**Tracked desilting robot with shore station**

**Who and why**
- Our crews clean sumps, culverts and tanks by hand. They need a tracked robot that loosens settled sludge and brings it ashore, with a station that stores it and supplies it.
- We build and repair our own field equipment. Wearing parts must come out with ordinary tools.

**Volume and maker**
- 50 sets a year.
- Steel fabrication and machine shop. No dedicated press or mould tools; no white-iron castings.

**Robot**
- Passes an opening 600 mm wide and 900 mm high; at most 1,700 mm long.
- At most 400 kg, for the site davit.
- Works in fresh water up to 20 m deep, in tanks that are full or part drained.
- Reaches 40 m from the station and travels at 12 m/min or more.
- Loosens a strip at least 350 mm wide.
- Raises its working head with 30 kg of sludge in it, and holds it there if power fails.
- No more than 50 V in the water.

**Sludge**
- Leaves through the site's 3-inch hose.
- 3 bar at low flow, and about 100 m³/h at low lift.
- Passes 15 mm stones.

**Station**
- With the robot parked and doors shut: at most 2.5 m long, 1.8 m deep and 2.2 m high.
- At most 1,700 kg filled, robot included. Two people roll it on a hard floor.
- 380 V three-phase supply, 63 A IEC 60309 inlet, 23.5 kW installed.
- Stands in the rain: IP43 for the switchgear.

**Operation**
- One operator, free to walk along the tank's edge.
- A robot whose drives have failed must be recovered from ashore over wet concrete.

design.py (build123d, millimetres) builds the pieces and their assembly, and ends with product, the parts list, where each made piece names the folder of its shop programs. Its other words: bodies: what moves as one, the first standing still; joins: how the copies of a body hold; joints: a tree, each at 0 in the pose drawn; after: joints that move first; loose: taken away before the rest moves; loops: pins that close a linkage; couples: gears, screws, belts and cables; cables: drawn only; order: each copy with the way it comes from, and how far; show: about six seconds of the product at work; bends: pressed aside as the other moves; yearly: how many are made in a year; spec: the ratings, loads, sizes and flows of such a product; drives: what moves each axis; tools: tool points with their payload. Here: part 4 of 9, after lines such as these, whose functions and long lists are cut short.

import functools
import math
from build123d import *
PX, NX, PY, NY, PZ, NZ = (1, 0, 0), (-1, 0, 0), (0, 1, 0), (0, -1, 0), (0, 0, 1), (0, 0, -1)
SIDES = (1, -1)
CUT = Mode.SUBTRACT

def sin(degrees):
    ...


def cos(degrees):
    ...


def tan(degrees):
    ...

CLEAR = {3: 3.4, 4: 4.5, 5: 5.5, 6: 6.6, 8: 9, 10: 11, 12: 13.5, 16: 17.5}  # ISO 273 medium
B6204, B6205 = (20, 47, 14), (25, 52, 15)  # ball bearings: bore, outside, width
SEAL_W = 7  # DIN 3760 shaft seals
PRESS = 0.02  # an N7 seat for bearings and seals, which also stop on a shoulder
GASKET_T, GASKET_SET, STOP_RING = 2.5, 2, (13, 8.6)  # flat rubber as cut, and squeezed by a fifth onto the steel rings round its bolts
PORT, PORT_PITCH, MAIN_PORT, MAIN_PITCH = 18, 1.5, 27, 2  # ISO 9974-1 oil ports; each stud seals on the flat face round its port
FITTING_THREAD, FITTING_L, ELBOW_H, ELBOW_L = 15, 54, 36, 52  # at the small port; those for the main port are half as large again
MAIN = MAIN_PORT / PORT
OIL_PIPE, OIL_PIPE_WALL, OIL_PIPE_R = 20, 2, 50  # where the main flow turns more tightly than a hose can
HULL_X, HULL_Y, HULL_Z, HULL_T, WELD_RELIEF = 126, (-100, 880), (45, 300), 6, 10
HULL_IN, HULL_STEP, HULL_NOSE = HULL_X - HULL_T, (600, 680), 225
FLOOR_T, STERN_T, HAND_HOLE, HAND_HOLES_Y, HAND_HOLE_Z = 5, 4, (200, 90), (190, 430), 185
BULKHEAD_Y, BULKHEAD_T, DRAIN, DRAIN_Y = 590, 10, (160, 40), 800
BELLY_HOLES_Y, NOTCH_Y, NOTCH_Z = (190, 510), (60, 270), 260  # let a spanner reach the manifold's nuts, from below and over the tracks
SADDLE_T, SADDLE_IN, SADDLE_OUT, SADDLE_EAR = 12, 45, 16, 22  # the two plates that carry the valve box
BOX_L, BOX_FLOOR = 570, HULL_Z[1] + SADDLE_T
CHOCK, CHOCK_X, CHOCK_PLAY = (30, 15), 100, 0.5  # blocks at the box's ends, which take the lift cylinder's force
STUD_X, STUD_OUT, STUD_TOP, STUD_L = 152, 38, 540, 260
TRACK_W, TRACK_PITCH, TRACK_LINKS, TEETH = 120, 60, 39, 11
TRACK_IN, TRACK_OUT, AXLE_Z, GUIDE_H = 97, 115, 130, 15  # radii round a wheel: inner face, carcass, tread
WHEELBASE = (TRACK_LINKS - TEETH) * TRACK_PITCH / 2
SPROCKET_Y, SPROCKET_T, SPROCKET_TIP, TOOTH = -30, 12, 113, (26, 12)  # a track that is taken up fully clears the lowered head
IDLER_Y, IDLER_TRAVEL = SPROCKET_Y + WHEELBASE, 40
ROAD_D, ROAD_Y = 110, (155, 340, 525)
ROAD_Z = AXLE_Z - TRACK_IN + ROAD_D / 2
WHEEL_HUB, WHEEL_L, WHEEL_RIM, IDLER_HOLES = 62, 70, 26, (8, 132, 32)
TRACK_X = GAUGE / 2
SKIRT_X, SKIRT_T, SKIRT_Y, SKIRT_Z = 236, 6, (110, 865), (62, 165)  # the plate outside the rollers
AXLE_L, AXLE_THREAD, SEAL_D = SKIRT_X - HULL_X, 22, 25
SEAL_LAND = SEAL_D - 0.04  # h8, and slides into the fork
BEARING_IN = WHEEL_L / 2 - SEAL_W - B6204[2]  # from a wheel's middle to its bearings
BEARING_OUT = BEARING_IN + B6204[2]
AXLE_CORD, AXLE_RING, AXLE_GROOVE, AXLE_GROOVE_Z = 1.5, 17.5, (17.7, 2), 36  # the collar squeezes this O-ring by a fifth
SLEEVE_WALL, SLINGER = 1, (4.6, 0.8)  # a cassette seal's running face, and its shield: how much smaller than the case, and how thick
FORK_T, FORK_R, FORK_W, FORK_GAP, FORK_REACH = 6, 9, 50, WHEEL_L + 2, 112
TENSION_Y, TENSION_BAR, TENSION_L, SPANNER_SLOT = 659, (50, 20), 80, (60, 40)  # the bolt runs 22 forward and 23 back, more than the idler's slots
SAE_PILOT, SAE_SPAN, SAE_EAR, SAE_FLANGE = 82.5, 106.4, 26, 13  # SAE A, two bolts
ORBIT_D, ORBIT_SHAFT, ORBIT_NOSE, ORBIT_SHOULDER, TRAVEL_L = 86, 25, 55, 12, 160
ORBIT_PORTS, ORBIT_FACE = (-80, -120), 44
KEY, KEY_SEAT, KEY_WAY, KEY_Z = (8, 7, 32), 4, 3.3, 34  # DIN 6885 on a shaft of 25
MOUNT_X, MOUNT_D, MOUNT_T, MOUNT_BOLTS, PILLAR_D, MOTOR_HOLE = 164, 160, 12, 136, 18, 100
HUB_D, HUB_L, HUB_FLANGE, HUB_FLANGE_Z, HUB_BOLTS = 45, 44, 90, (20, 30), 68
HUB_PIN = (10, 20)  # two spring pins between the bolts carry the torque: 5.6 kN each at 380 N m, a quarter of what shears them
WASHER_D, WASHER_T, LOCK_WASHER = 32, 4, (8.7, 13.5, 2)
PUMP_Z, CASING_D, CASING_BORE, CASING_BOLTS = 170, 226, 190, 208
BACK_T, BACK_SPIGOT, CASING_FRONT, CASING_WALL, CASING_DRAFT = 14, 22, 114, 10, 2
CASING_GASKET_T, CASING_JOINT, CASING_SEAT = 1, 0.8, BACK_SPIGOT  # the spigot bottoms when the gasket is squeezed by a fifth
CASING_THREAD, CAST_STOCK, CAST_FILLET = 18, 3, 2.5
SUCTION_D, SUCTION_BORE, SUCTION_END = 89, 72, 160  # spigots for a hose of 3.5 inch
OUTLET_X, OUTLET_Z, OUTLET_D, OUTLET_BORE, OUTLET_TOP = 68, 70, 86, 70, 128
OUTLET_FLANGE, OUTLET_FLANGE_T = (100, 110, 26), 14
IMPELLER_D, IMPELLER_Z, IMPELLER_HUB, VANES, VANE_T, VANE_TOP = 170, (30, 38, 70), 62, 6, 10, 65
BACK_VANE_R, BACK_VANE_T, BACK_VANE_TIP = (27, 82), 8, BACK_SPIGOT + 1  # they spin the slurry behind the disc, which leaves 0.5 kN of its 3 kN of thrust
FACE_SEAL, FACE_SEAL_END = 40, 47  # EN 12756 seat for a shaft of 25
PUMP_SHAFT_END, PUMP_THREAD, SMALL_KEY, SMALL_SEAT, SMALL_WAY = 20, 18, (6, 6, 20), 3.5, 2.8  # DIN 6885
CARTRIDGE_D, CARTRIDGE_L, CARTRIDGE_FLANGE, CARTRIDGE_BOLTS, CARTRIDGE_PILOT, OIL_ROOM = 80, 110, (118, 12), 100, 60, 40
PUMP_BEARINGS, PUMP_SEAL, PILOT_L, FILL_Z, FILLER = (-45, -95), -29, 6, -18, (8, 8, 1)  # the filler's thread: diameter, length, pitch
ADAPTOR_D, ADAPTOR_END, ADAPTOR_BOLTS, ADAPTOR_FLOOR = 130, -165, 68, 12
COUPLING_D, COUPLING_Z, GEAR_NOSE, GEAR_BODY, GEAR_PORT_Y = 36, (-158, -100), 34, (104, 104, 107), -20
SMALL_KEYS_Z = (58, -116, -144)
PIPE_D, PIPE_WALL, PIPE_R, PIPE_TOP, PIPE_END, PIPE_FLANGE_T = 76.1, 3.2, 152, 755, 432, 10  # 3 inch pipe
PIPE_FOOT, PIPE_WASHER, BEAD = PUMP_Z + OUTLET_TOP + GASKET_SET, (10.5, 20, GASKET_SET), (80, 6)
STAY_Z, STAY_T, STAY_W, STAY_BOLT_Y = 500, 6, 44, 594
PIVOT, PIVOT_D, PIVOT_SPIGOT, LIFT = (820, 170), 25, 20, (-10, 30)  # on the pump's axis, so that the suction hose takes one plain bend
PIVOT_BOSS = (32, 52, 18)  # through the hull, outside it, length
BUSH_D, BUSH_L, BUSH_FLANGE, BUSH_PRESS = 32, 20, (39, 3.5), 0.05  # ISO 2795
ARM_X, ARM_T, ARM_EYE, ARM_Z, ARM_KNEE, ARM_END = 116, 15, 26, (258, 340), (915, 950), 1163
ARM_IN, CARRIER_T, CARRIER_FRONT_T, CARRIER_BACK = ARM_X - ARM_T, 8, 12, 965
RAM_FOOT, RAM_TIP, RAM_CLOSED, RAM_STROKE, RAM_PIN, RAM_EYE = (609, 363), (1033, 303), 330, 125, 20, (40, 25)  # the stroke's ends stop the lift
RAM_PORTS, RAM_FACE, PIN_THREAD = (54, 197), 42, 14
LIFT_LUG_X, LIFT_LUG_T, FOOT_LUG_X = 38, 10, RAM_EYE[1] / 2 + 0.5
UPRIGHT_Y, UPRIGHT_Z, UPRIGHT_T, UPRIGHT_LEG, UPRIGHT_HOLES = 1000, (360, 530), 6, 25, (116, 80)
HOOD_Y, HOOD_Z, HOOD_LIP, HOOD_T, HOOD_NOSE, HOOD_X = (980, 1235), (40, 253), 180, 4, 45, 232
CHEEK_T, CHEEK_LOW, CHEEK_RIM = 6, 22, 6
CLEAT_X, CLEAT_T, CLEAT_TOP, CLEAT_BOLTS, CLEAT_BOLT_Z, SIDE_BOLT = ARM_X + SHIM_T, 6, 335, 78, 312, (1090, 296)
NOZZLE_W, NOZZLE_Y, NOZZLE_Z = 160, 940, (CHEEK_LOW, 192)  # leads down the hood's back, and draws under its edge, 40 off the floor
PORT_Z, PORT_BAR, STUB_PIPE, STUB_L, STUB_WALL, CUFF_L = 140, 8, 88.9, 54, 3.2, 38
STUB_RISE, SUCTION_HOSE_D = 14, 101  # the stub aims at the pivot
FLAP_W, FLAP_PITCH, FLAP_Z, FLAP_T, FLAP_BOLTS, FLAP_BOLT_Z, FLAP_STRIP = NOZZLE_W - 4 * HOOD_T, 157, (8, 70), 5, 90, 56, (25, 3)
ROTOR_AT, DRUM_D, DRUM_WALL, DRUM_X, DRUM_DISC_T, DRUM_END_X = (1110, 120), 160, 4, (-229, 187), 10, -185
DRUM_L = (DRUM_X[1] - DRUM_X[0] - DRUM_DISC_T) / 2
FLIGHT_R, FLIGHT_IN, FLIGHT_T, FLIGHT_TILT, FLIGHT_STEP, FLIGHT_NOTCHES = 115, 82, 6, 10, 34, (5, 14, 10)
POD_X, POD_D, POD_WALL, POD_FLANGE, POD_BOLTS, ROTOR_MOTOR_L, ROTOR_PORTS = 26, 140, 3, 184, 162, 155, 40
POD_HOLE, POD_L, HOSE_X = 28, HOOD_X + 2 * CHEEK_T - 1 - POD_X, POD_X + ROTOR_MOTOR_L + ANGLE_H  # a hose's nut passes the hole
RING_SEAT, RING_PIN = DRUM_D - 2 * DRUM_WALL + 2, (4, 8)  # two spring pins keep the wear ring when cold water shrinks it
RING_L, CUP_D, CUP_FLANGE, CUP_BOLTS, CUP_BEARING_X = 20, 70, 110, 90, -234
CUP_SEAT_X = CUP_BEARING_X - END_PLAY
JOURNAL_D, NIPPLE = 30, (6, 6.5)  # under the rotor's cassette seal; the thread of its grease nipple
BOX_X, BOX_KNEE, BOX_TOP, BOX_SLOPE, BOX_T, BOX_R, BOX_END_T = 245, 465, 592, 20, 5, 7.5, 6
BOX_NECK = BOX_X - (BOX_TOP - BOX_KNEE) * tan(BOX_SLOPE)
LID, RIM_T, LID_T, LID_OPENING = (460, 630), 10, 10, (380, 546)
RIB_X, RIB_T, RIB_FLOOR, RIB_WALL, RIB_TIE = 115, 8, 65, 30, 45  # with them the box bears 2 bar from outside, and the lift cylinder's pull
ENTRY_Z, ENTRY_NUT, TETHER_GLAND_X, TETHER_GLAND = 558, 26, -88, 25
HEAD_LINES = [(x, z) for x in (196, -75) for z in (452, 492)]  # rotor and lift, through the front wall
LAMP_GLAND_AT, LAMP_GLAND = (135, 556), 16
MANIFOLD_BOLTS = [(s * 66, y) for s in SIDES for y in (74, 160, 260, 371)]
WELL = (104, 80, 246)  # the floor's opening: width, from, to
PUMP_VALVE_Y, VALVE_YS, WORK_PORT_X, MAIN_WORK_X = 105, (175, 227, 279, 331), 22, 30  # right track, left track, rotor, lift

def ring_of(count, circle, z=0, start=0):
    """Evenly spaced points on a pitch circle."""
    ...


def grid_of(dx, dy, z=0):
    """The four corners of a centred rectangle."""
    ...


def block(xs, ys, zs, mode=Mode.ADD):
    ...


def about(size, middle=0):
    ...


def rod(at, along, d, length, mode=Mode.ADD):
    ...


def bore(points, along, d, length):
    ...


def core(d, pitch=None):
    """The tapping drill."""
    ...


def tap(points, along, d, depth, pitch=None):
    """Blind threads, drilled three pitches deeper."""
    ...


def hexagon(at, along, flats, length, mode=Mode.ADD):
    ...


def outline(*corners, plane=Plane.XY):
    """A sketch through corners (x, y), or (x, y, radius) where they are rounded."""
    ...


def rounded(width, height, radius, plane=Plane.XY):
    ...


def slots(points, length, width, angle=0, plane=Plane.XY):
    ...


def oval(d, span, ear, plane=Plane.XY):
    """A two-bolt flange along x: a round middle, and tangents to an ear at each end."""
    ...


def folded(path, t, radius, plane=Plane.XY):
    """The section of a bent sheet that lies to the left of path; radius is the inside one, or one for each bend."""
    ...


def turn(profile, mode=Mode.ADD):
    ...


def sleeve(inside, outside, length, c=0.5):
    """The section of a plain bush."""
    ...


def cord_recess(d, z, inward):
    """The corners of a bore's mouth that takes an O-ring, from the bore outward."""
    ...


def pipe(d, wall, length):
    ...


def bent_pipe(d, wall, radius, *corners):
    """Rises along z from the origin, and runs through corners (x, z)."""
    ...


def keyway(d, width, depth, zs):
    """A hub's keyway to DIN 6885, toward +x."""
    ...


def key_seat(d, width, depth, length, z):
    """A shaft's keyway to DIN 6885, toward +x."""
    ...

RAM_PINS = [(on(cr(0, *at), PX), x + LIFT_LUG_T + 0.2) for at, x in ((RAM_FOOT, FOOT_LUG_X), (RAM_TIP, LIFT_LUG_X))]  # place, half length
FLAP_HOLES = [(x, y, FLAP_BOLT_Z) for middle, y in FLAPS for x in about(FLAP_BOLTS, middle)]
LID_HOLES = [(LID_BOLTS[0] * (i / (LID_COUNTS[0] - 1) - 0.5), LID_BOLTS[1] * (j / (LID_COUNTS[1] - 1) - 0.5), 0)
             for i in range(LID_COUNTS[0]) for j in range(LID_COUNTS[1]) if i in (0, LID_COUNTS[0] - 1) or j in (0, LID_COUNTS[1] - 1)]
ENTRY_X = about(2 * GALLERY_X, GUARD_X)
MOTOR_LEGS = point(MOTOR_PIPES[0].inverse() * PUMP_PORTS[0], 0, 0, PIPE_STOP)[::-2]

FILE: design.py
# Crawler chassis


def make_hull_side():
    (rear, front), (low, high) = HULL_Y, HULL_Z
    corners = [(rear, low, 4), (front, low, 4), (front, HULL_NOSE - 50, 30), (front - 50, HULL_NOSE, 30), (HULL_STEP[1], HULL_NOSE, 30), (HULL_STEP[0], high),
        (NOTCH_Y[1], high), (NOTCH_Y[1], NOTCH_Z, 20), (NOTCH_Y[0], NOTCH_Z, 20), (NOTCH_Y[0], high), (rear, high, 4)]
    with BuildPart() as side:
        extrude(outline(*corners, plane=Plane.YZ), HULL_T / 2, both=True)
        for y, z, d in [(SPROCKET_Y, AXLE_Z, MOTOR_HOLE), (*PIVOT, PIVOT_BOSS[0] + 0.2)] + [(y, ROAD_Z, CLEAR[12]) for y in ROAD_Y]:
            bore([(-HULL_T / 2, y, z)], PX, d, HULL_T)
        extrude(slots([(IDLER_Y, AXLE_Z)], IDLER_TRAVEL + CLEAR[12], CLEAR[12], 0, Plane.YZ), HULL_T, both=True, mode=CUT)
        extrude(slots([(y, HAND_HOLE_Z) for y in HAND_HOLES_Y], *HAND_HOLE, 0, Plane.YZ), HULL_T, both=True, mode=CUT)
    return side.part


def make_hull_floor():
    with BuildPart() as floor:
        block(about(2 * HULL_IN), HULL_Y, (0, FLOOR_T))
        extrude(slots([(0, y) for y in BELLY_HOLES_Y], *HAND_HOLE), FLOOR_T, mode=CUT)
        extrude(slots([(0, DRAIN_Y)], *DRAIN), FLOOR_T, mode=CUT)
    return floor.part


def hull_wall(t, top):
    """A plate that stands across the hull, its z = 0 at the ground."""
    x, low = HULL_IN - 0.1, HULL_Z[0] + FLOOR_T
    extrude(outline((-x, low, WELD_RELIEF), (x, low, WELD_RELIEF), (x, top), (-x, top), plane=Plane.XZ), t)


def make_stern():
    with BuildPart() as stern:
        hull_wall(STERN_T, HULL_Z[1])
    return stern.part


def make_bulkhead():
    with BuildPart() as bulkhead:
        hull_wall(BULKHEAD_T, HULL_Z[1])
        bore([(0, 0, PUMP_Z)], NY, ADAPTOR_D + 4, BULKHEAD_T)
        bore([(x, 0, PUMP_Z + y) for x, y, _ in ring_of(6, CASING_BOLTS)], NY, CLEAR[8], BULKHEAD_T)
    return bulkhead.part


def make_saddle():
    wide, narrow, end = STUD_X + SADDLE_EAR, STUD_X - SADDLE_EAR, STUD_OUT + SADDLE_EAR
    half = [(wide, -SADDLE_IN, 8), (wide, end, 16), (narrow, end, 16), (narrow, SADDLE_OUT, 8)]
    with BuildPart() as saddle:
        extrude(outline(*half, *[(-x, y, r) for x, y, r in half[::-1]]), SADDLE_T)
        bore([(s * STUD_X, STUD_OUT, 0) for s in SIDES], PZ, 16, SADDLE_T)
    return saddle.part


def make_chock():
    with BuildPart() as chock:
        block(about(CHOCK[0]), (0, CHOCK[1]), (0, SADDLE_T))
    return chock.part


def make_stud():
    with BuildPart() as stud:
        rod((0, 0, 0), NZ, 16, STUD_L)
    return stud.part


def make_pillar():
    with BuildPart() as pillar:
        rod((0, 0, 0), PZ, PILLAR_D, MOUNT_X - HULL_X)
        tap([(0, 0, MOUNT_X - HULL_X)], NZ, 10, 18)
    return pillar.part


def make_tension_bar():
    with BuildPart() as bar:
        block(about(TENSION_BAR[1]), about(TENSION_BAR[0]), (0, AXLE_L))
        bore([(-TENSION_BAR[1] / 2, 0, TRACK_X - HULL_X)], PX, 16, TENSION_BAR[1])
        tap([(0, 0, AXLE_L)], NZ, 12, AXLE_THREAD)
    return bar.part


# Running gear


def make_track():
    """Rubber round steel cords and inserts; the sprocket is at the origin, the idler on +x."""
    radius = TEETH * TRACK_PITCH / (2 * math.pi)
    links = {0: [], 0.5: []}  # windows for the teeth, and the inserts between them; y points outward
    for shift, places in links.items():
        for k in range(TRACK_LINKS):
            run = (k + shift) * TRACK_PITCH
            side, run = (1, run) if run <= TRACK_LINKS * TRACK_PITCH / 2 else (-1, TRACK_LINKS * TRACK_PITCH - run)
            straight = min(max(run - radius * math.pi / 2, 0), WHEELBASE)
            places.append(Pos(straight, 0, 0) * Rot(0, 0, side * (180 - math.degrees((run - straight) / radius)) - 90))
    with BuildPart() as track:
        with BuildSketch():
            with Locations((WHEELBASE / 2, 0)):
                SlotCenterToCenter(WHEELBASE, 2 * TRACK_OUT)
                SlotCenterToCenter(WHEELBASE, 2 * TRACK_IN, mode=CUT)
        extrude(amount=TRACK_W / 2, both=True)
        with Locations(*links[0]), Locations((0, radius, 0)):
            Box(TOOTH[0] + 8, 40, SPROCKET_T + 2, mode=CUT)
        grouser = outline((-16, TRACK_OUT - 3), (16, TRACK_OUT - 3), (9, AXLE_Z), (-9, AXLE_Z), plane=Plane.XY.offset(SPROCKET_T))
        guide = outline((-7, TRACK_IN - GUIDE_H), (7, TRACK_IN - GUIDE_H), (13, TRACK_IN + 1), (-13, TRACK_IN + 1), plane=Plane.XY.offset(WHEEL_RIM / 2 + 1.5))
        for section, width in ((grouser, TRACK_W / 2 - SPROCKET_T), (guide, 10)):
            extrude([section.moved(link * side).face() for link in links[0.5] for side in (Pos(), Rot(0, 180, 0))], width)
    return track.part


def make_sprocket():
    """One tooth points to -x."""
    root, half = TRACK_IN - 0.1, math.degrees(math.asin(TOOTH[0] / 2 / TRACK_IN))
    with BuildPart() as sprocket:
        with BuildSketch():
            Circle(root)
            with PolarLocations(0, TEETH, 180):
                Polygon((root * cos(half) - 2, -TOOTH[0] / 2), (SPROCKET_TIP, -TOOTH[1] / 2), (SPROCKET_TIP, TOOTH[1] / 2), (root * cos(half) - 2, TOOTH[0] / 2),
                    align=None)
        extrude(amount=SPROCKET_T)
        bore([(0, 0, 0)], PZ, HUB_D + 0.6, SPROCKET_T)
        bore(ring_of(4, HUB_BOLTS, start=45), PZ, 8, SPROCKET_T)
        bore(ring_of(2, HUB_BOLTS, start=90), PZ, HUB_PIN[0], SPROCKET_T)
        bore(ring_of(4, MOUNT_BOLTS, start=45), PZ, 28, SPROCKET_T)  # lets mud out, and a socket in
    return sprocket.part


HUB = [(ORBIT_SHAFT + 0.06, 0, 0.5), (HUB_D, 0, 1), (HUB_D, HUB_FLANGE_Z[0]), (HUB_FLANGE, HUB_FLANGE_Z[0], 0.5), (HUB_FLANGE, HUB_FLANGE_Z[1], 0.5),
       (HUB_D, HUB_FLANGE_Z[1]), (HUB_D, HUB_L, 1), (ORBIT_SHAFT + 0.06, HUB_L, 0.5)]


def make_drive_hub():
    """Hardened and tempered to 40 HRC, as its key is: their flanks bear 330 MPa at 300 N m, and yield at 1,000."""
    with BuildPart() as hub:
        turn(HUB)
        keyway(ORBIT_SHAFT, KEY[0], KEY_WAY, (0, HUB_L))
        bore(ring_of(4, HUB_BOLTS, HUB_FLANGE_Z[0], 45), PZ, CLEAR[8], HUB_FLANGE_Z[1] - HUB_FLANGE_Z[0])
        bore(ring_of(2, HUB_BOLTS, HUB_FLANGE_Z[0], 90), PZ, HUB_PIN[0], HUB_FLANGE_Z[1] - HUB_FLANGE_Z[0])
    return hub.part


def make_end_washer():
    with BuildPart() as washer:
        pipe(WASHER_D, (WASHER_D - CLEAR[8]) / 2, WASHER_T)
    return washer.part


def sae_seat(t):
    """The pilot and the two threads that take an SAE A flange."""
    bore([(0, 0, 0)], PZ, SAE_PILOT + 0.2, t)
    bore(ring_of(2, SAE_SPAN, start=90), PZ, 12, t)


def make_motor_plate():
    with BuildPart() as plate:
        rod((0, 0, 0), PZ, MOUNT_D, MOUNT_T)
        sae_seat(MOUNT_T)
        bore(ring_of(4, MOUNT_BOLTS, start=45), PZ, CLEAR[10], MOUNT_T)
    return plate.part


def sae_flange(hole):
    extrude(oval(100, SAE_SPAN, SAE_EAR, Plane((0, 0, 0), PY, NZ)), SAE_FLANGE)
    bore(ring_of(2, SAE_SPAN, start=90), NZ, hole, SAE_FLANGE)
    rod((0, 0, 0), PZ, SAE_PILOT, 6)


def orbit_motor(length):
    """The flange seats on z = 0."""
    turn([(0, 0), (0, -length), (ORBIT_D, -length, 3), (ORBIT_D, -32, 3), (76, -32), (76, 0)])
    sae_flange(CLEAR[12])
    bore([(0, 0, 6)], NZ, 30.1, 46)


def make_travel_motor():
    with BuildPart() as motor:
        orbit_motor(TRAVEL_L)
        block((0, ORBIT_FACE), about(40), (ORBIT_PORTS[0] + 20, ORBIT_PORTS[1] - 20))
        bore([(ORBIT_FACE, 0, z) for z in ORBIT_PORTS], NX, PORT, FITTING_THREAD + 1)
    return motor.part


def make_orbit_shaft():
    with BuildPart() as shaft:
        turn([(0, -39.9), (30, -39.9), (30, ORBIT_SHOULDER), (ORBIT_SHAFT, ORBIT_SHOULDER), (ORBIT_SHAFT, ORBIT_NOSE, 1), (0, ORBIT_NOSE)])
        key_seat(ORBIT_SHAFT, KEY[0], KEY_SEAT, KEY[2], KEY_Z)
        bore([(0, 0, ORBIT_NOSE)], NZ, 8, 18)
    return shaft.part


def wheel_section(d):
    seat = B6204[1] - PRESS
    half = [(B6204[1] - 6, BEARING_IN), (seat, BEARING_IN), (seat, WHEEL_L / 2, 0.5), (WHEEL_HUB, WHEEL_L / 2, 1), (WHEEL_HUB, WHEEL_RIM / 2), (d, WHEEL_RIM / 2, 2)]
    return [(dia, -z, *c) for dia, z, *c in half] + half[::-1]


ROAD_WHEEL, IDLER = wheel_section(ROAD_D), wheel_section(2 * TRACK_IN)
AXLE = [(0, HULL_X - TRACK_X), (SEAL_LAND, HULL_X - TRACK_X, 0.5), (SEAL_LAND, -BEARING_OUT), (B6204[0], -BEARING_OUT), (B6204[0], SKIRT_X - TRACK_X - 0.3, 1),
    (0, SKIRT_X - TRACK_X - 0.3)]
GROOVE_EDGES = about(AXLE_GROOVE[1], AXLE_GROOVE_Z)
BEARING_SPACER, AXLE_COLLAR = sleeve(B6204[0] + 0.2, SEAL_D, 2 * BEARING_IN, 0.3), sleeve(B6204[0] + 0.05, SEAL_LAND, SKIRT_X - TRACK_X - BEARING_OUT, 0.3)


def turned(section):
    with BuildPart() as piece:
        turn(section)
    return piece.part


def make_track_roller():
    return turned(ROAD_WHEEL)


def make_idler():
    count, circle, d = IDLER_HOLES
    with BuildPart() as idler:
        turn(IDLER)
        bore(ring_of(count, circle, -WHEEL_RIM / 2), PZ, d, WHEEL_RIM)
    return idler.part


def make_axle():
    with BuildPart() as axle:
        turn(AXLE)
        turn([(d, z) for d, zs in ((AXLE_GROOVE[0], GROOVE_EDGES), (SEAL_D, GROOVE_EDGES[::-1])) for z in zs], CUT)
        tap([(0, 0, AXLE[0][1])], PZ, 12, AXLE_THREAD)
        tap([(0, 0, AXLE[-1][1])], NZ, 12, AXLE_THREAD)
    return axle.part


def make_bearing_spacer():
    return turned(BEARING_SPACER)


def make_axle_collar():
    return turned(AXLE_COLLAR)


def make_mud_seal(shaft, outside):
    """The case and three lips of a cassette seal; the mud lies toward +z."""
    face, rim = shaft + 2 * SLEEVE_WALL, outside - SLINGER[0] + 0.6
    lips = [corner for z in (5, 3, 1) for corner in ((face + 2, z + 0.6), (face, z))]
    return turned([(face + 2, 0), (outside, 0, 0.5), (outside, SEAL_W), (rim, SEAL_W), (rim, lips[0][1]), *lips])


def make_seal_sleeve(shaft, outside):
    """The cassette's own hard running face, which is tight on its shaft and shields the lips."""
    inside, face, d, t = shaft - 0.13, shaft + 2 * SLEEVE_WALL, outside - SLINGER[0], SLINGER[1]
    return turned([(inside, 0.3), (face, 0.3), (face, SEAL_W - t), (d, SEAL_W - t), (d, SEAL_W), (inside, SEAL_W)])


def make_idler_fork():
    half, back, tip = FORK_GAP / 2 + FORK_T, -FORK_REACH - FORK_T, FORK_W / 2
    with BuildPart() as fork:
        extrude(folded([(tip, half), (back, half), (back, -half), (tip, -half)], FORK_T, FORK_R, Plane.XZ), FORK_W / 2, both=True)
        bore([(0, 0, -half)], PZ, SEAL_D, 2 * half)
    return fork.part


def make_track_plate():
    (rear, front), (low, high) = SKIRT_Y, SKIRT_Z
    corners = [(rear, low, 20), (IDLER_Y - 20, low, 40), (front, AXLE_Z - 30, 20), (front, high, 25), (rear + 50, high, 30), (rear, ROAD_Z + 30, 20)]
    with BuildPart() as plate:
        extrude(outline(*corners, plane=Plane.YZ), SKIRT_T / 2, both=True)
        bore([(-SKIRT_T / 2, y, ROAD_Z) for y in ROAD_Y] + [(-SKIRT_T / 2, TENSION_Y, AXLE_Z)], PX, CLEAR[12], SKIRT_T)
        extrude(slots([(IDLER_Y, AXLE_Z)], IDLER_TRAVEL + CLEAR[12], CLEAR[12], 0, Plane.YZ), SKIRT_T, both=True, mode=CUT)
        extrude(slots([(TENSION_Y - 44, AXLE_Z)], *SPANNER_SLOT, 0, Plane.YZ), SKIRT_T, both=True, mode=CUT)  # reaches the tension bolt and its nut
    return plate.part


# Slurry pump

BACK_PLATE = [(30, PILOT_L), (CARTRIDGE_PILOT + 0.03, PILOT_L), *cord_recess(CARTRIDGE_PILOT + 0.03, 0, 1), (CASING_D - 4, 0, 1), (CASING_D - 4, BACK_T, 0.5),
    (CASING_BORE - 0.15, BACK_T),
              (CASING_BORE - 0.15, BACK_SPIGOT, 0.5), (FACE_SEAL - PRESS, BACK_SPIGOT, 0.5), (FACE_SEAL - PRESS, BACK_T), (30, BACK_T)]
CARTRIDGE = [(OIL_ROOM, PILOT_L - 0.2, 0.5), (OIL_ROOM, PUMP_SEAL + SEAL_W), (47 - PRESS, PUMP_SEAL + SEAL_W), (47 - PRESS, PUMP_BEARINGS[0] + B6205[2], 0.3),
    (B6205[1] + 0.02, PUMP_BEARINGS[0] + B6205[2]),
             *cord_recess(B6205[1] + 0.02, -CARTRIDGE_L, 1), (CARTRIDGE_D, -CARTRIDGE_L, 1), (CARTRIDGE_D, -CARTRIDGE_FLANGE[1]),
                 (CARTRIDGE_FLANGE[0], -CARTRIDGE_FLANGE[1], 1), (CARTRIDGE_FLANGE[0], 0, 1),
             (CARTRIDGE_PILOT, 0), (CARTRIDGE_PILOT, PILOT_L - 0.2, 0.5)]
ADAPTOR = [(45, PUMP_BEARINGS[1] - 0.2), (45, -CARTRIDGE_L - ADAPTOR_FLOOR), (SAE_PILOT + 0.05, -CARTRIDGE_L - ADAPTOR_FLOOR),
    *cord_recess(SAE_PILOT + 0.05, ADAPTOR_END, 1), (ADAPTOR_D, ADAPTOR_END, 1),
           (ADAPTOR_D, ADAPTOR_END + 16, 1), (94, ADAPTOR_END + 16), (94, -CARTRIDGE_L, 1), (B6205[1] - 0.03, -CARTRIDGE_L),
               (B6205[1] - 0.03, PUMP_BEARINGS[1] - 0.2, 0.5)]
PUMP_SHAFT = [(0, -129), (PUMP_SHAFT_END, -129, 1), (PUMP_SHAFT_END, COUPLING_Z[1]), (25.01, COUPLING_Z[1], 0.5), (25.01, PUMP_BEARINGS[1] + B6205[2]),
    (31, PUMP_BEARINGS[1] + B6205[2]),
    (31, PUMP_BEARINGS[0]), (25.01, PUMP_BEARINGS[0]), (25.01, PUMP_BEARINGS[0] + B6205[2]),
    (SEAL_LAND, PUMP_BEARINGS[0] + B6205[2] + 0.5), (SEAL_LAND, FACE_SEAL_END, 0.5),
    (PUMP_SHAFT_END, FACE_SEAL_END), (PUMP_SHAFT_END, IMPELLER_Z[2] - 0.5, 0.5), (0, IMPELLER_Z[2] - 0.5)]  # the front bearing slides over both seals' lands
COUPLING = sleeve(PUMP_SHAFT_END + 0.03, COUPLING_D, COUPLING_Z[1] - COUPLING_Z[0] - 0.3)
IMPELLER_BORE = [(PUMP_SHAFT_END + 0.03, FACE_SEAL_END), (FACE_SEAL + 4, FACE_SEAL_END), (FACE_SEAL + 4, IMPELLER_Z[0])]


def make_back_plate():
    with BuildPart() as plate:
        turn(BACK_PLATE)
        bore(ring_of(6, CASING_BOLTS), PZ, CLEAR[8], BACK_T)
        tap(ring_of(4, CARTRIDGE_BOLTS, start=45), PZ, 8, 13)
    return plate.part


def make_casing_gasket():
    with BuildPart() as gasket:
        pipe(CASING_D - 4, (CASING_D - 4 - CASING_BORE) / 2, CASING_GASKET_T)
        bore(ring_of(6, CASING_BOLTS), PZ, CLEAR[8], CASING_GASKET_T)
    return gasket.part


def make_cartridge():
    with BuildPart() as housing:
        turn(CARTRIDGE)
        bore(ring_of(4, CARTRIDGE_BOLTS, start=45), NZ, CLEAR[8], CARTRIDGE_FLANGE[1])
        tap(ring_of(4, ADAPTOR_BOLTS, -CARTRIDGE_L, 45), PZ, 6, 15)
        tap([(0, -CARTRIDGE_D / 2, FILL_Z)], PY, FILLER[0], FILLER[1] + 2, FILLER[2])
        bore([(0, -CARTRIDGE_D / 2, FILL_Z)], PY, core(FILLER[0], FILLER[2]), CARTRIDGE_D / 2)  # fills the oil room between the seals
    return housing.part


def make_motor_adaptor():
    with BuildPart() as adaptor:
        turn(ADAPTOR)
        bore(ring_of(4, ADAPTOR_BOLTS, -CARTRIDGE_L, 45), NZ, CLEAR[6], ADAPTOR_FLOOR)
        bore(ring_of(2, SAE_SPAN, ADAPTOR_END, 90), PZ, 10, 16)
    return adaptor.part


def make_pump_shaft():
    with BuildPart() as shaft:
        turn(PUMP_SHAFT)
        tap([(0, 0, PUMP_SHAFT[-1][1])], NZ, 8, PUMP_THREAD)
        for z in SMALL_KEYS_Z[:2]:
            key_seat(PUMP_SHAFT_END, SMALL_KEY[0], SMALL_SEAT, SMALL_KEY[2], z)
    return shaft.part


def make_coupling():
    with BuildPart() as coupling:
        turn(COUPLING)
        keyway(PUMP_SHAFT_END, SMALL_KEY[0], SMALL_WAY, (0, COUPLING[2][1]))
    return coupling.part


def impeller_blank(stock=0):
    """As cast, with stock on the faces that are turned."""
    back, disc, top = IMPELLER_Z
    with BuildPart() as blank:
        rim, hub = IMPELLER_D / 2 + stock, IMPELLER_HUB / 2
        draft = tan(CASING_DRAFT) if stock else 0
        section = [(0, back), (rim + (disc - back) * draft, back), (rim, disc), (hub, disc),
            (hub - (top - disc) * tan(CASING_DRAFT), top + stock), (0, top + stock)]
        revolve(outline(*section, plane=Plane.XZ), Axis.Z)
        with BuildSketch(Plane.XY.offset(disc)) as vanes:
            with PolarLocations((hub - 6 + IMPELLER_D / 2 - 3) / 2, VANES, 30):
                SlotOverall(IMPELLER_D / 2 - 3 - hub + 6, VANE_T)
        extrude(vanes.sketch, VANE_TOP - disc, taper=CASING_DRAFT)
        roots = blank.edges().filter_by_position(Axis.Z, disc, disc).filter_by(lambda edge: edge.length < IMPELLER_D)
        at_hub = blank.edges().filter_by_position(Axis.Z, disc + 1, VANE_TOP + 1).filter_by(lambda edge: Vector((edge @ 0.5).X, (edge @ 0.5).Y).length < hub)
        fillet(roots + at_hub, CAST_FILLET)
        with BuildSketch(Plane.XY.offset(back)) as back_vanes:
            with PolarLocations(sum(BACK_VANE_R) / 2, VANES):
                SlotOverall(BACK_VANE_R[1] - BACK_VANE_R[0], BACK_VANE_T)
        extrude(back_vanes.sketch, back - BACK_VANE_TIP + stock, dir=NZ, taper=CASING_DRAFT)
        fillet(blank.edges().filter_by_position(Axis.Z, back, back).filter_by(lambda edge: edge.length < IMPELLER_D), CAST_FILLET)
    return blank.part


def make_impeller():
    with BuildPart() as impeller:
        add(impeller_blank())
        turn([(0, IMPELLER_Z[0]), (0, IMPELLER_Z[2]), (IMPELLER_BORE[0][0], IMPELLER_Z[2]), *IMPELLER_BORE], CUT)
        keyway(PUMP_SHAFT_END, SMALL_KEY[0], SMALL_WAY, (FACE_SEAL_END, IMPELLER_Z[2]))
    return impeller.part


def casing_outside(stock=0):
    """Parted at the outlet's axis, with stock on its two joint faces."""
    rim, slope, back = CASING_D / 2, tan(CASING_DRAFT), BACK_T + CASING_JOINT - stock
    reach, under = OUTLET_FLANGE[1] / 2 + OUTLET_FLANGE[2], OUTLET_FLANGE_T - OUTLET_TOP
    top = -OUTLET_TOP - stock
    with BuildPart() as outside:
        section = [(0, back), (rim - (OUTLET_Z - back) * slope, back), (rim, OUTLET_Z), (rim - (CASING_FRONT - OUTLET_Z) * slope, CASING_FRONT, 10),
                   (SUCTION_D / 2 + 1, CASING_FRONT, 4), (SUCTION_D / 2, SUCTION_END, 2), (0, SUCTION_END)]
        revolve(outline(*section, plane=Plane.XZ), Axis.Z)
        rod((OUTLET_X, 0, OUTLET_Z), NY, OUTLET_D - 2, OUTLET_TOP - OUTLET_FLANGE_T / 2)
        with BuildPart() as flange:
            extrude(oval(*OUTLET_FLANGE, Plane((OUTLET_X, 0, OUTLET_Z), PZ, NY)), 2 * OUTLET_TOP)
            lean = reach * tan(1.2)
            ends = [(under - lean, OUTLET_Z - reach), (under, OUTLET_Z), (under - lean, OUTLET_Z + reach), (top, OUTLET_Z + reach),
                (top - (lean if stock else 0), OUTLET_Z), (top, OUTLET_Z - reach)]
            extrude(outline(*ends, plane=Plane.YZ), CASING_D, both=True, mode=Mode.INTERSECT)
        fillet(outside.edges().filter_by(GeomType.ELLIPSE).sort_by(SortBy.LENGTH)[-2:], CAST_FILLET)  # the neck's, under the flange
    return outside.part


def casing_inside(prints=0):
    """The core, with its three prints."""
    chamber, front = CASING_BORE / 2 - 2.5, CASING_FRONT - CASING_WALL
    with BuildPart() as inside:
        section = [(0, BACK_T - prints), (chamber, BACK_T - prints), (chamber, front, 8), (SUCTION_BORE / 2, front, 6), (SUCTION_BORE / 2, SUCTION_END + prints),
            (0, SUCTION_END + prints)]
        revolve(outline(*section, plane=Plane.XZ), Axis.Z)
        rod((OUTLET_X, -20, OUTLET_Z), NY, OUTLET_BORE - 4, OUTLET_TOP - 20 + prints)
        with Locations((OUTLET_X, -20, OUTLET_Z)):
            Sphere(OUTLET_BORE / 2 - 2, rotation=(90, 0, 0))
    return inside.part


def make_casing():
    with BuildPart() as casing:
        add(casing_outside())
        add(casing_inside(), mode=CUT)
        bore([(0, 0, BACK_T)], PZ, CASING_BORE, CASING_SEAT - BACK_T)
        tap(ring_of(6, CASING_BOLTS, BACK_T + CASING_JOINT), PZ, 8, CASING_THREAD)
        bore([(OUTLET_X, -OUTLET_TOP, z) for z in about(OUTLET_FLANGE[1], OUTLET_Z)], PY, 10, OUTLET_FLANGE_T)
    return casing.part


def make_seal_seat():
    return turned([(26, BACK_T), (FACE_SEAL, BACK_T), (FACE_SEAL, BACK_SPIGOT), (26, BACK_SPIGOT)])


def make_seal_head():
    start = BACK_SPIGOT + 0.02
    return turned([(26, start), (34, start), (34, start + 3), (39, start + 3), (39, start + 10), (36, start + 10), (36, FACE_SEAL_END - 5), (39, FACE_SEAL_END - 5),
        (39, FACE_SEAL_END), (SEAL_LAND - PRESS, FACE_SEAL_END), (SEAL_LAND - PRESS, start + 10), (26, start + 10)])


def make_pump_motor():
    width, height, length = GEAR_BODY
    with BuildPart() as motor:
        extrude(rounded(width, height - 20, 22, Plane.XY.offset(-SAE_FLANGE)), SAE_FLANGE - length)
        sae_flange(CLEAR[10])
        bore([(0, 0, 6)], NZ, PUMP_SHAFT_END + 0.1, 46)
        bore([(s * MAIN_WORK_X, GEAR_PORT_Y, -length) for s in SIDES], PZ, MAIN_PORT, (FITTING_THREAD + 1) * MAIN)
    return motor.part


def make_motor_pipe():
    drop, run = MOTOR_LEGS
    with BuildPart() as tube:
        bent_pipe(OIL_PIPE, OIL_PIPE_WALL, OIL_PIPE_R, (0, drop), (run, drop))
    return tube.part


def make_pump_motor_shaft():
    with BuildPart() as shaft:
        turn([(0, -39.9), (PUMP_SHAFT_END, -39.9), (PUMP_SHAFT_END, GEAR_NOSE, 1), (0, GEAR_NOSE)])
        key_seat(PUMP_SHAFT_END, SMALL_KEY[0], SMALL_SEAT, SMALL_KEY[2], SMALL_KEYS_Z[2] - ADAPTOR_END)
    return shaft.part


def outlet_flange(hole, t, bolt):
    extrude(oval(*OUTLET_FLANGE), t)
    bore([(0, 0, 0)], PZ, hole, t)
    bore(ring_of(2, OUTLET_FLANGE[1]), PZ, bolt, t)


def make_pipe_flange():
    with BuildPart() as flange:
        outlet_flange(PIPE_D + 0.2, PIPE_FLANGE_T, CLEAR[10])
    return flange.part


def make_pipe_gasket():
    with BuildPart() as gasket:
        outlet_flange(OUTLET_BORE, GASKET_T, PIPE_WASHER[1] + 0.3)
    return gasket.part


PIPE_RISE, PIPE_RUN = PIPE_TOP - PIPE_R - PIPE_FOOT - 3, BULKHEAD_Y + OUTLET_Z - PIPE_R - PIPE_END


def make_discharge_pipe():
    """Rises along z and bends toward -x."""
    with BuildPart() as tube:
        bent_pipe(PIPE_D, PIPE_WALL, PIPE_R, (0, PIPE_RISE + PIPE_R), (-PIPE_R - PIPE_RUN, PIPE_RISE + PIPE_R))
    return tube.part


HOSE_BEAD = sleeve(PIPE_D + 0.2, *BEAD, 0.6)


def make_hose_bead():
    """Keeps the clamped discharge hose on at 3 bar."""
    return turned(HOSE_BEAD)


def make_pipe_stay():
    bolt = STAY_BOLT_Y - BULKHEAD_Y - OUTLET_Z
    with BuildPart() as stay:
        extrude(outline((bolt - 16, -STAY_W / 2, 6), (0, -STAY_W / 2), (0, STAY_W / 2), (bolt - 16, STAY_W / 2, 6)), STAY_T)
        bore([(0, 0, 0)], PZ, PIPE_D + 0.1, STAY_T)
        bore([(bolt, 0, 0)], PZ, CLEAR[8], STAY_T)
    return stay.part


# Head


def make_arm():
    (y, z), (low, high) = PIVOT, ARM_Z
    corners = [(y - ARM_EYE, z - ARM_EYE, ARM_EYE - 1), (y + 12, z - ARM_EYE, ARM_EYE), (ARM_KNEE[1], low, 30), (ARM_END, low), (ARM_END, high - 10), (ARM_END - 60, high),
        (ARM_KNEE[0], high, 60), (y - ARM_EYE, z + 14, ARM_EYE - 1)]
    with BuildPart() as arm:
        extrude(outline(*corners, plane=Plane.YZ), ARM_T / 2, both=True)
        for at, d in ((PIVOT, BUSH_D), (RAM_TIP, RAM_PIN + 2), (SIDE_BOLT, 12)):
            bore([(-ARM_T / 2, *at)], PX, d, ARM_T)
    return arm.part


def make_carrier_floor():
    with BuildPart() as floor:
        block(about(2 * ARM_IN), (CARRIER_BACK, ARM_END - CARRIER_FRONT_T), (0, CARRIER_T))
    return floor.part


def make_carrier_front():
    with BuildPart() as front:
        block(about(2 * ARM_IN), (-CARRIER_FRONT_T, 0), (ARM_Z[0], ARM_Z[1] - 10))
        bore([(k * CLEAT_BOLTS, 0, CLEAT_BOLT_Z) for k in (-1, 0, 1)], NY, 12, CARRIER_FRONT_T)
    return front.part


def make_lift_lug():
    (y, z), low, end = RAM_TIP, ARM_Z[0] + CARRIER_T, ARM_END - CARRIER_FRONT_T
    with BuildPart() as lug:
        extrude(outline((y - 45, low), (end, low), (end, low + 22), (y + 60, low + 26, 40), (y + 16, z + 25, 22), (y - 24, z + 25, 18), plane=Plane.YZ), LIFT_LUG_T / 2,
            both=True)
        bore([(-LIFT_LUG_T / 2, y, z)], PX, RAM_PIN + 0.2, LIFT_LUG_T)
    return lug.part


def make_upright():
    """Shields the hoses, and takes the optional camera."""
    (low, high), floor = UPRIGHT_Z, ARM_Z[0] + CARRIER_T
    half = [(ARM_IN - UPRIGHT_LEG, low, 6), (ARM_IN - UPRIGHT_LEG, floor), (ARM_IN, floor), (ARM_IN, ARM_Z[1]), (ARM_X, ARM_Z[1]), (ARM_X, high, 4)]
    with BuildPart() as plate:
        extrude(outline(*half, *[(-x, *rest) for x, *rest in half[::-1]], plane=Plane.XZ), UPRIGHT_T)
        bore([(x, 0, (low + high) / 2 + z) for x, z, _ in grid_of(*UPRIGHT_HOLES)], NY, CLEAR[6], UPRIGHT_T)
    return plate.part


BUSH_FACE = ARM_X - HULL_IN  # along a pivot, z = 0 is the hull's inner face
BUSH_END = BUSH_FACE + BUSH_FLANGE[1] - BUSH_L
PIVOT_HEAD = BUSH_END - 0.5
PIVOT_PIN = [(0, PIVOT_HEAD - 6), (36, PIVOT_HEAD - 6, 1), (36, PIVOT_HEAD), (PIVOT_D - 0.06, PIVOT_HEAD), (PIVOT_D - 0.06, 0, 0.3), (PIVOT_SPIGOT - 0.05, 0),
             (PIVOT_SPIGOT - 0.05, PIVOT_BOSS[2] - 0.5, 0.5), (0, PIVOT_BOSS[2] - 0.5)]
PIVOT_BOSS_SECTION = [(PIVOT_SPIGOT, 0, 0.3), (PIVOT_BOSS[0], 0, 0.5), (PIVOT_BOSS[0], HULL_T), (PIVOT_BOSS[1], HULL_T), (PIVOT_BOSS[1], PIVOT_BOSS[2], 1),
    (PIVOT_SPIGOT, PIVOT_BOSS[2], 0.3)]
FOOT_PIN, TIP_PIN = [[(0, -half), (RAM_PIN - 0.08, -half, 1), (RAM_PIN - 0.08, half, 1), (0, half)] for _, half in RAM_PINS]
PIN_SPACER = sleeve(RAM_PIN + 0.2, 30, LIFT_LUG_X - FOOT_LUG_X)


def make_pivot_boss():
    return turned(PIVOT_BOSS_SECTION)

def make_pivot_bush():
    outside, (collar, t) = BUSH_D + BUSH_PRESS, BUSH_FLANGE
    return turned([(PIVOT_D, BUSH_END), (outside, BUSH_END, 0.5), (outside, BUSH_FACE), (collar, BUSH_FACE), (collar, BUSH_FACE + t), (PIVOT_D, BUSH_FACE + t, 0.5)])


def make_pivot_pin():
    with BuildPart() as pin:
        turn(PIVOT_PIN)
        tap([(0, 0, PIVOT_PIN[-1][1])], NZ, 8, PIN_THREAD)
    return pin.part


def ram_pin(section):
    with BuildPart() as pin:
        turn(section)
        tap([(0, 0, section[0][1])], PZ, 8, PIN_THREAD)
        tap([(0, 0, section[-1][1])], NZ, 8, PIN_THREAD)
    return pin.part


def make_foot_pin():
    return ram_pin(FOOT_PIN)


def make_tip_pin():
    """Hardened and tempered: the cylinder's 12 kN bend it to 290 MPa."""
    return ram_pin(TIP_PIN)


def make_pin_spacer():
    return turned(PIN_SPACER)


def ram_eye(z, toward):
    d, width = RAM_EYE
    rod((-width / 2, 0, z), PX, d, width)
    block(about(width), about(0.8 * d), (z, z + toward * 28))
    bore([(-width / 2, 0, z)], PX, RAM_PIN + 0.1, width)


def make_ram_barrel():
    with BuildPart() as barrel:
        turn([(0, 27), (50, 27, 2), (50, RAM_CLOSED - 36, 2), (0, RAM_CLOSED - 36)])
        for z in RAM_PORTS:
            rod((0, 0, z), NY, 28, RAM_FACE)
        bore([(0, -RAM_FACE, z) for z in RAM_PORTS], PY, PORT, FITTING_THREAD + 1)
        bore([(0, -RAM_FACE, z) for z in RAM_PORTS], PY, 6, RAM_FACE)
        turn([(0, 42), (40, 42), (40, 74 + RAM_STROKE), (25.1, 74 + RAM_STROKE), (25.1, RAM_CLOSED), (0, RAM_CLOSED)], CUT)
        ram_eye(0, 1)
    return barrel.part


def make_ram_rod():
    """Its eye lies at the origin."""
    tail = 42 - RAM_CLOSED
    with BuildPart() as piston:
        turn([(0, tail), (39.9, tail), (39.9, tail + 32), (25, tail + 32), (25, -22), (0, -22)])
        ram_eye(0, -1)
    return piston.part


def make_hood():
    (rear, front), (low, top) = HOOD_Y, HOOD_Z
    with BuildPart() as hood:
        extrude(folded([(front, HOOD_LIP), (front, top), (rear, top), (rear, low)], HOOD_T, (HOOD_NOSE, 2 * HOOD_T), Plane.YZ), HOOD_X, both=True)
        extrude(slots([(HOSE_X, ROTOR_AT[0])], ROTOR_PORTS + POD_HOLE + 2, POD_HOLE + 2, 90, Plane.XY.offset(top)), -HOOD_T, mode=CUT)
        bore(FLAP_HOLES[:4], PY, CLEAR[6], HOOD_T)
    return hood.part


def make_nozzle():
    """With the hood's rear wall it makes a duct of the hose's section, open only at the floor."""
    half, (low, top) = NOZZLE_W / 2, NOZZLE_Z
    with BuildPart() as nozzle:
        extrude(folded([(-half, HOOD_Y[0]), (-half, NOZZLE_Y), (half, NOZZLE_Y), (half, HOOD_Y[0])], HOOD_T, HOOD_T, Plane.XY.offset(low)), top - low, dir=PZ)
        with BuildSketch(Plane((0, NOZZLE_Y, PORT_Z), PX, PY)) as port:
            Circle(SUCTION_D / 2 - STUB_WALL - 1)
            for angle in (45, -45):
                Rectangle(SUCTION_D, PORT_BAR, rotation=angle, mode=CUT)  # the cross keeps stones out, which drop back when the pump stops
        extrude(port.sketch, HOOD_T, mode=CUT)
        bore(FLAP_HOLES[4:], PY, CLEAR[6], HOOD_T)
    return nozzle.part


def make_nozzle_cap():
    """Welded air-tight all round."""
    half, corner = NOZZLE_W / 2, 2 * HOOD_T
    with BuildPart() as cap:
        extrude(outline((-half, HOOD_Y[0]), (-half, NOZZLE_Y, corner), (half, NOZZLE_Y, corner), (half, HOOD_Y[0])), HOOD_T)
    return cap.part


def cheek(hole, circle, count):
    rear, front, top = HOOD_Y[0] - CHEEK_RIM, HOOD_Y[1] + CHEEK_RIM, HOOD_Z[1] + CHEEK_RIM
    corners = [(rear, CHEEK_LOW, 10), (front - 70, CHEEK_LOW, 60), (front, ROTOR_AT[1], 40), (front, top, HOOD_NOSE + HOOD_T + CHEEK_RIM), (rear, top, 16)]
    extrude(outline(*corners, plane=Plane.YZ), CHEEK_T)
    bore([(0, *ROTOR_AT)], PX, hole, CHEEK_T)
    bore([(0, ROTOR_AT[0] + y, ROTOR_AT[1] + z) for y, z, _ in ring_of(count, circle, start=45)], PX, 6, CHEEK_T)


def make_motor_cheek():
    with BuildPart() as plate:
        cheek(POD_D + 0.5, POD_BOLTS, 6)
    return plate.part


def make_bearing_cheek():
    with BuildPart() as plate:
        cheek(CUP_D + 0.2, CUP_BOLTS, 4)
    return plate.part


def make_cleat():
    with BuildPart() as cleat:
        extrude(outline((HOOD_Y[0] + 20, HOOD_Z[1]), (ARM_END + CARRIER_T, HOOD_Z[1]), (ARM_END + CARRIER_T, CLEAT_TOP, 4), (SIDE_BOLT[0] - 20, CLEAT_TOP, 20),
            plane=Plane.YZ), CLEAT_T / 2, both=True)
        bore([(-CLEAT_T / 2, *SIDE_BOLT)], PX, CLEAR[12], CLEAT_T)
    return cleat.part


def make_cleat_front():
    with BuildPart() as front:
        block(about(2 * CLEAT_X), (0, CARRIER_T), (HOOD_Z[1], CLEAT_TOP - 4))
        bore([(k * CLEAT_BOLTS, 0, CLEAT_BOLT_Z) for k in (-1, 0, 1)], PY, CLEAR[12], CARRIER_T)
    return front.part


def make_suction_stub():
    """Along x, mitred where it meets the nozzle."""
    with BuildPart() as stub:
        rod((STUB_L, 0, 0), NX, STUB_PIPE, 2 * STUB_L)
        bore([(STUB_L, 0, 0)], NX, STUB_PIPE - 2 * STUB_WALL, 2 * STUB_L)
        split(bisect_by=Plane((0, 0, 0), z_dir=(cos(STUB_RISE), -sin(STUB_RISE), 0)))
    return stub.part


def make_cuff():
    """The end of the suction hose under its bolt clamp; the spigot's end lies on z = 0."""
    d = SUCTION_HOSE_D
    with BuildPart() as cuff:
        turn([(SUCTION_D - 0.2, 0), (SUCTION_D - 0.2, -CUFF_L), (d, -CUFF_L), (d, -30), (d + 3, -30), (d + 3, -8), (d, -8), (d, 0)])
        rod((-22, 57, -19), PX, 14, 44)
    return cuff.part


def make_flap():
    with BuildPart() as flap:
        block(about(FLAP_W), (-FLAP_T, 0), FLAP_Z)
        bore([(x, 0, FLAP_BOLT_Z) for x in about(FLAP_BOLTS)], NY, CLEAR[6], FLAP_T)
    return flap.part


def make_flap_strip():
    with BuildPart() as strip:
        block(about(FLAP_W), (-FLAP_STRIP[1], 0), about(FLAP_STRIP[0], FLAP_BOLT_Z))
        bore([(x, 0, FLAP_BOLT_Z) for x in about(FLAP_BOLTS)], NY, CLEAR[6], FLAP_STRIP[1])
    return strip.part


def make_drum():
    with BuildPart() as drum:
        pipe(DRUM_D, DRUM_WALL, DRUM_L)
        turn([(0, DRUM_L - RING_L), (RING_SEAT, DRUM_L - RING_L), (RING_SEAT, DRUM_L - 0.5), (RING_SEAT + 1, DRUM_L), (0, DRUM_L)], CUT)
        bore([(-DRUM_D / 2, 0, DRUM_L - RING_L / 2)], PX, RING_PIN[0], DRUM_D)
    return drum.part


def make_drive_disc():
    with BuildPart() as disc:
        pipe(DRUM_D, (DRUM_D - HUB_D - 0.2) / 2, DRUM_DISC_T)
        bore(ring_of(4, HUB_BOLTS, start=45), PZ, 8, DRUM_DISC_T)
        bore(ring_of(2, HUB_BOLTS, start=90), PZ, HUB_PIN[0], DRUM_DISC_T)
    return disc.part


def make_end_disc():
    d = DRUM_D - 2 * DRUM_WALL - 0.2
    with BuildPart() as disc:
        pipe(d, (d - JOURNAL_D - 0.1) / 2, CARRIER_T)
    return disc.part


JOURNAL = [(0, CUP_BEARING_X), (24.99, CUP_BEARING_X, 1), (24.99, CUP_BEARING_X + B6205[2]), (JOURNAL_D - 0.04, CUP_BEARING_X + B6205[2], 0.5),
    (JOURNAL_D - 0.04, DRUM_END_X + 2 * CARRIER_T, 1), (0, DRUM_END_X + 2 * CARRIER_T)]
CUP_OUT, CUP_MOUTH = -HOOD_X - 2 * CHEEK_T, CUP_BEARING_X + B6205[2] + 2 + SEAL_W
CUP = [(0, CUP_OUT), (CUP_FLANGE, CUP_OUT, 1), (CUP_FLANGE, CUP_OUT + CHEEK_T), (CUP_D, CUP_OUT + CHEEK_T), (CUP_D, CUP_MOUTH, 1), (B6205[1] - PRESS, CUP_MOUTH, 0.5),
    (B6205[1] - PRESS, CUP_SEAT_X), (45, CUP_SEAT_X), (45, CUP_BEARING_X - 3), (0, CUP_BEARING_X - 3)]
WEAR_RING = sleeve(POD_D + 0.8, RING_SEAT + 0.09, RING_L, 1)


def make_journal():
    return turned(JOURNAL)


def make_bearing_cup():
    """Kept full of grease, which is pumped in at its floor, through the open bearing, and flushes the seal's lips outward."""
    with BuildPart() as cup:
        turn(CUP)
        bore(ring_of(4, CUP_BOLTS, CUP_OUT, 45), PZ, CLEAR[6], CHEEK_T)
        bore([(0, 0, CUP_OUT)], PZ, NIPPLE[0], CUP_BEARING_X - CUP_OUT)
    return cup.part


def make_grease_nipple():
    """DIN 3405 A, which lies as low as the bolts' heads."""
    d, thread = NIPPLE
    with BuildPart() as nipple:
        hexagon((0, 0, 0), PZ, 7, 3)
        rod((0, 0, 0), NZ, d, thread)
        turn([(0, -thread), (2, -thread), (2, 1.5), (5.5, 3), (0, 3)], CUT)
    return nipple.part


def make_wear_ring():
    with BuildPart() as ring:
        turn(WEAR_RING)
        bore([(-DRUM_D / 2, 0, RING_L / 2)], PX, RING_PIN[0], DRUM_D)
    return ring.part


@functools.cache
def make_spring_pin(d, length):
    """ISO 8752, as fitted."""
    with BuildPart() as pin:
        pipe(d, 0.2 * d, length)
        block((0, d), about(0.4), (0, length), CUT)
    return pin.part


def make_flight():
    """Half a turn of the screw, toothed at its rim."""
    count, width, deep = FLIGHT_NOTCHES
    with BuildPart() as flight:
        with BuildSketch():
            Circle(FLIGHT_R)
            with Locations((-1, 0)):
                Circle(FLIGHT_IN, mode=CUT)
            with PolarLocations(FLIGHT_R, count, 90 / count - 90, 180):
                Rectangle(2 * deep, width, mode=CUT)
            with Locations((0.5 + FLIGHT_R, 0)):
                Rectangle(2 * FLIGHT_R, 2 * FLIGHT_R + 2, mode=Mode.INTERSECT)
        extrude(amount=FLIGHT_T / 2, both=True)
    return flight.part


def make_pod():
    with BuildPart() as pod:
        pipe(POD_D, POD_WALL, POD_L)
        bore([(x, 0, HOSE_X - POD_X) for x in about(ROTOR_PORTS)], PY, POD_HOLE, POD_D)
    return pod.part


def make_pod_plate():
    with BuildPart() as plate:
        rod((0, 0, 0), PZ, POD_D - 1, MOUNT_T)
        sae_seat(MOUNT_T)
    return plate.part


def make_pod_flange():
    with BuildPart() as flange:
        pipe(POD_FLANGE, (POD_FLANGE - POD_D - 0.2) / 2, CHEEK_T)
        bore(ring_of(6, POD_BOLTS, start=45), PZ, CLEAR[6], CHEEK_T)
    return flange.part


def make_rotor_motor():
    with BuildPart() as motor:
        orbit_motor(ROTOR_MOTOR_L)
        bore([(x, 0, -ROTOR_MOTOR_L) for x in about(ROTOR_PORTS)], PZ, PORT, FITTING_THREAD + 1)
    return motor.part


# Valve box

BOX_SECTION = [(-BOX_NECK, BOX_TOP), (-BOX_X, BOX_KNEE), (-BOX_X, BOX_FLOOR), (BOX_X, BOX_FLOOR), (BOX_X, BOX_KNEE), (BOX_NECK, BOX_TOP)]


def well(z, t, hole):
    width, start, end = WELL
    extrude(rounded(width, end - start, 10, Plane((0, (start + end) / 2, z))), t, mode=CUT)
    bore([(x, y, z) for x, y in MANIFOLD_BOLTS], PZ, hole, t)


def make_box_shell():
    with BuildPart() as shell:
        extrude(folded(BOX_SECTION, BOX_T, BOX_R, Plane.XZ.offset(BOX_END_T - BOX_L)), BOX_L - 2 * BOX_END_T)
        well(BOX_FLOOR, BOX_T, CLEAR[8])
    return shell.part


def box_end(holes):
    corners = [BOX_SECTION[0]] + [(*corner, BOX_R + BOX_T) for corner in BOX_SECTION[1:-1]] + [BOX_SECTION[-1]]
    extrude(outline(*corners, plane=Plane.XZ), BOX_END_T)
    for x, z, d in holes:
        bore([(x, 0, z)], NY, d + 0.4, BOX_END_T)


def make_box_rear():
    with BuildPart() as wall:
        box_end([(x, ENTRY_Z, MAIN_PORT) for x in ENTRY_X] + [(TETHER_GLAND_X, ENTRY_Z, TETHER_GLAND)])
    return wall.part


def make_box_front():
    with BuildPart() as wall:
        box_end([(x, z, PORT) for x, z in HEAD_LINES] + [(s * LAMP_GLAND_AT[0], LAMP_GLAND_AT[1], LAMP_GLAND) for s in SIDES])
    return wall.part


def make_box_rib():
    """Runs along the floor and up both end walls."""
    half, low, top = BOX_L / 2 - BOX_END_T, BOX_FLOOR + BOX_T, BOX_TOP - 4
    side = [(half - 6, low), (half, low + 6), (half, top), (half - 6, top), (half - RIB_WALL, top - 70), (half - RIB_WALL, low + RIB_FLOOR, 20)]
    with BuildPart() as rib:
        extrude(outline(*side, *[(-y, *rest) for y, *rest in side[::-1]], plane=Plane.YZ), RIB_T / 2, both=True)
    return rib.part


def make_rib_tie():
    """Backs the front wall behind the cylinder's lugs."""
    with BuildPart() as bar:
        block(about(2 * RIB_X - RIB_T), (-RIB_TIE, 0), about(RIB_T))
    return bar.part


def lid_plate(t, hole, opening=None):
    extrude(rounded(*LID, 8), t)
    bore(LID_HOLES, PZ, hole, t)
    if opening:
        extrude(rounded(*opening, 12), t, mode=CUT)


def make_box_rim():
    with BuildPart() as rim:
        lid_plate(RIM_T, 8, LID_OPENING)
    return rim.part
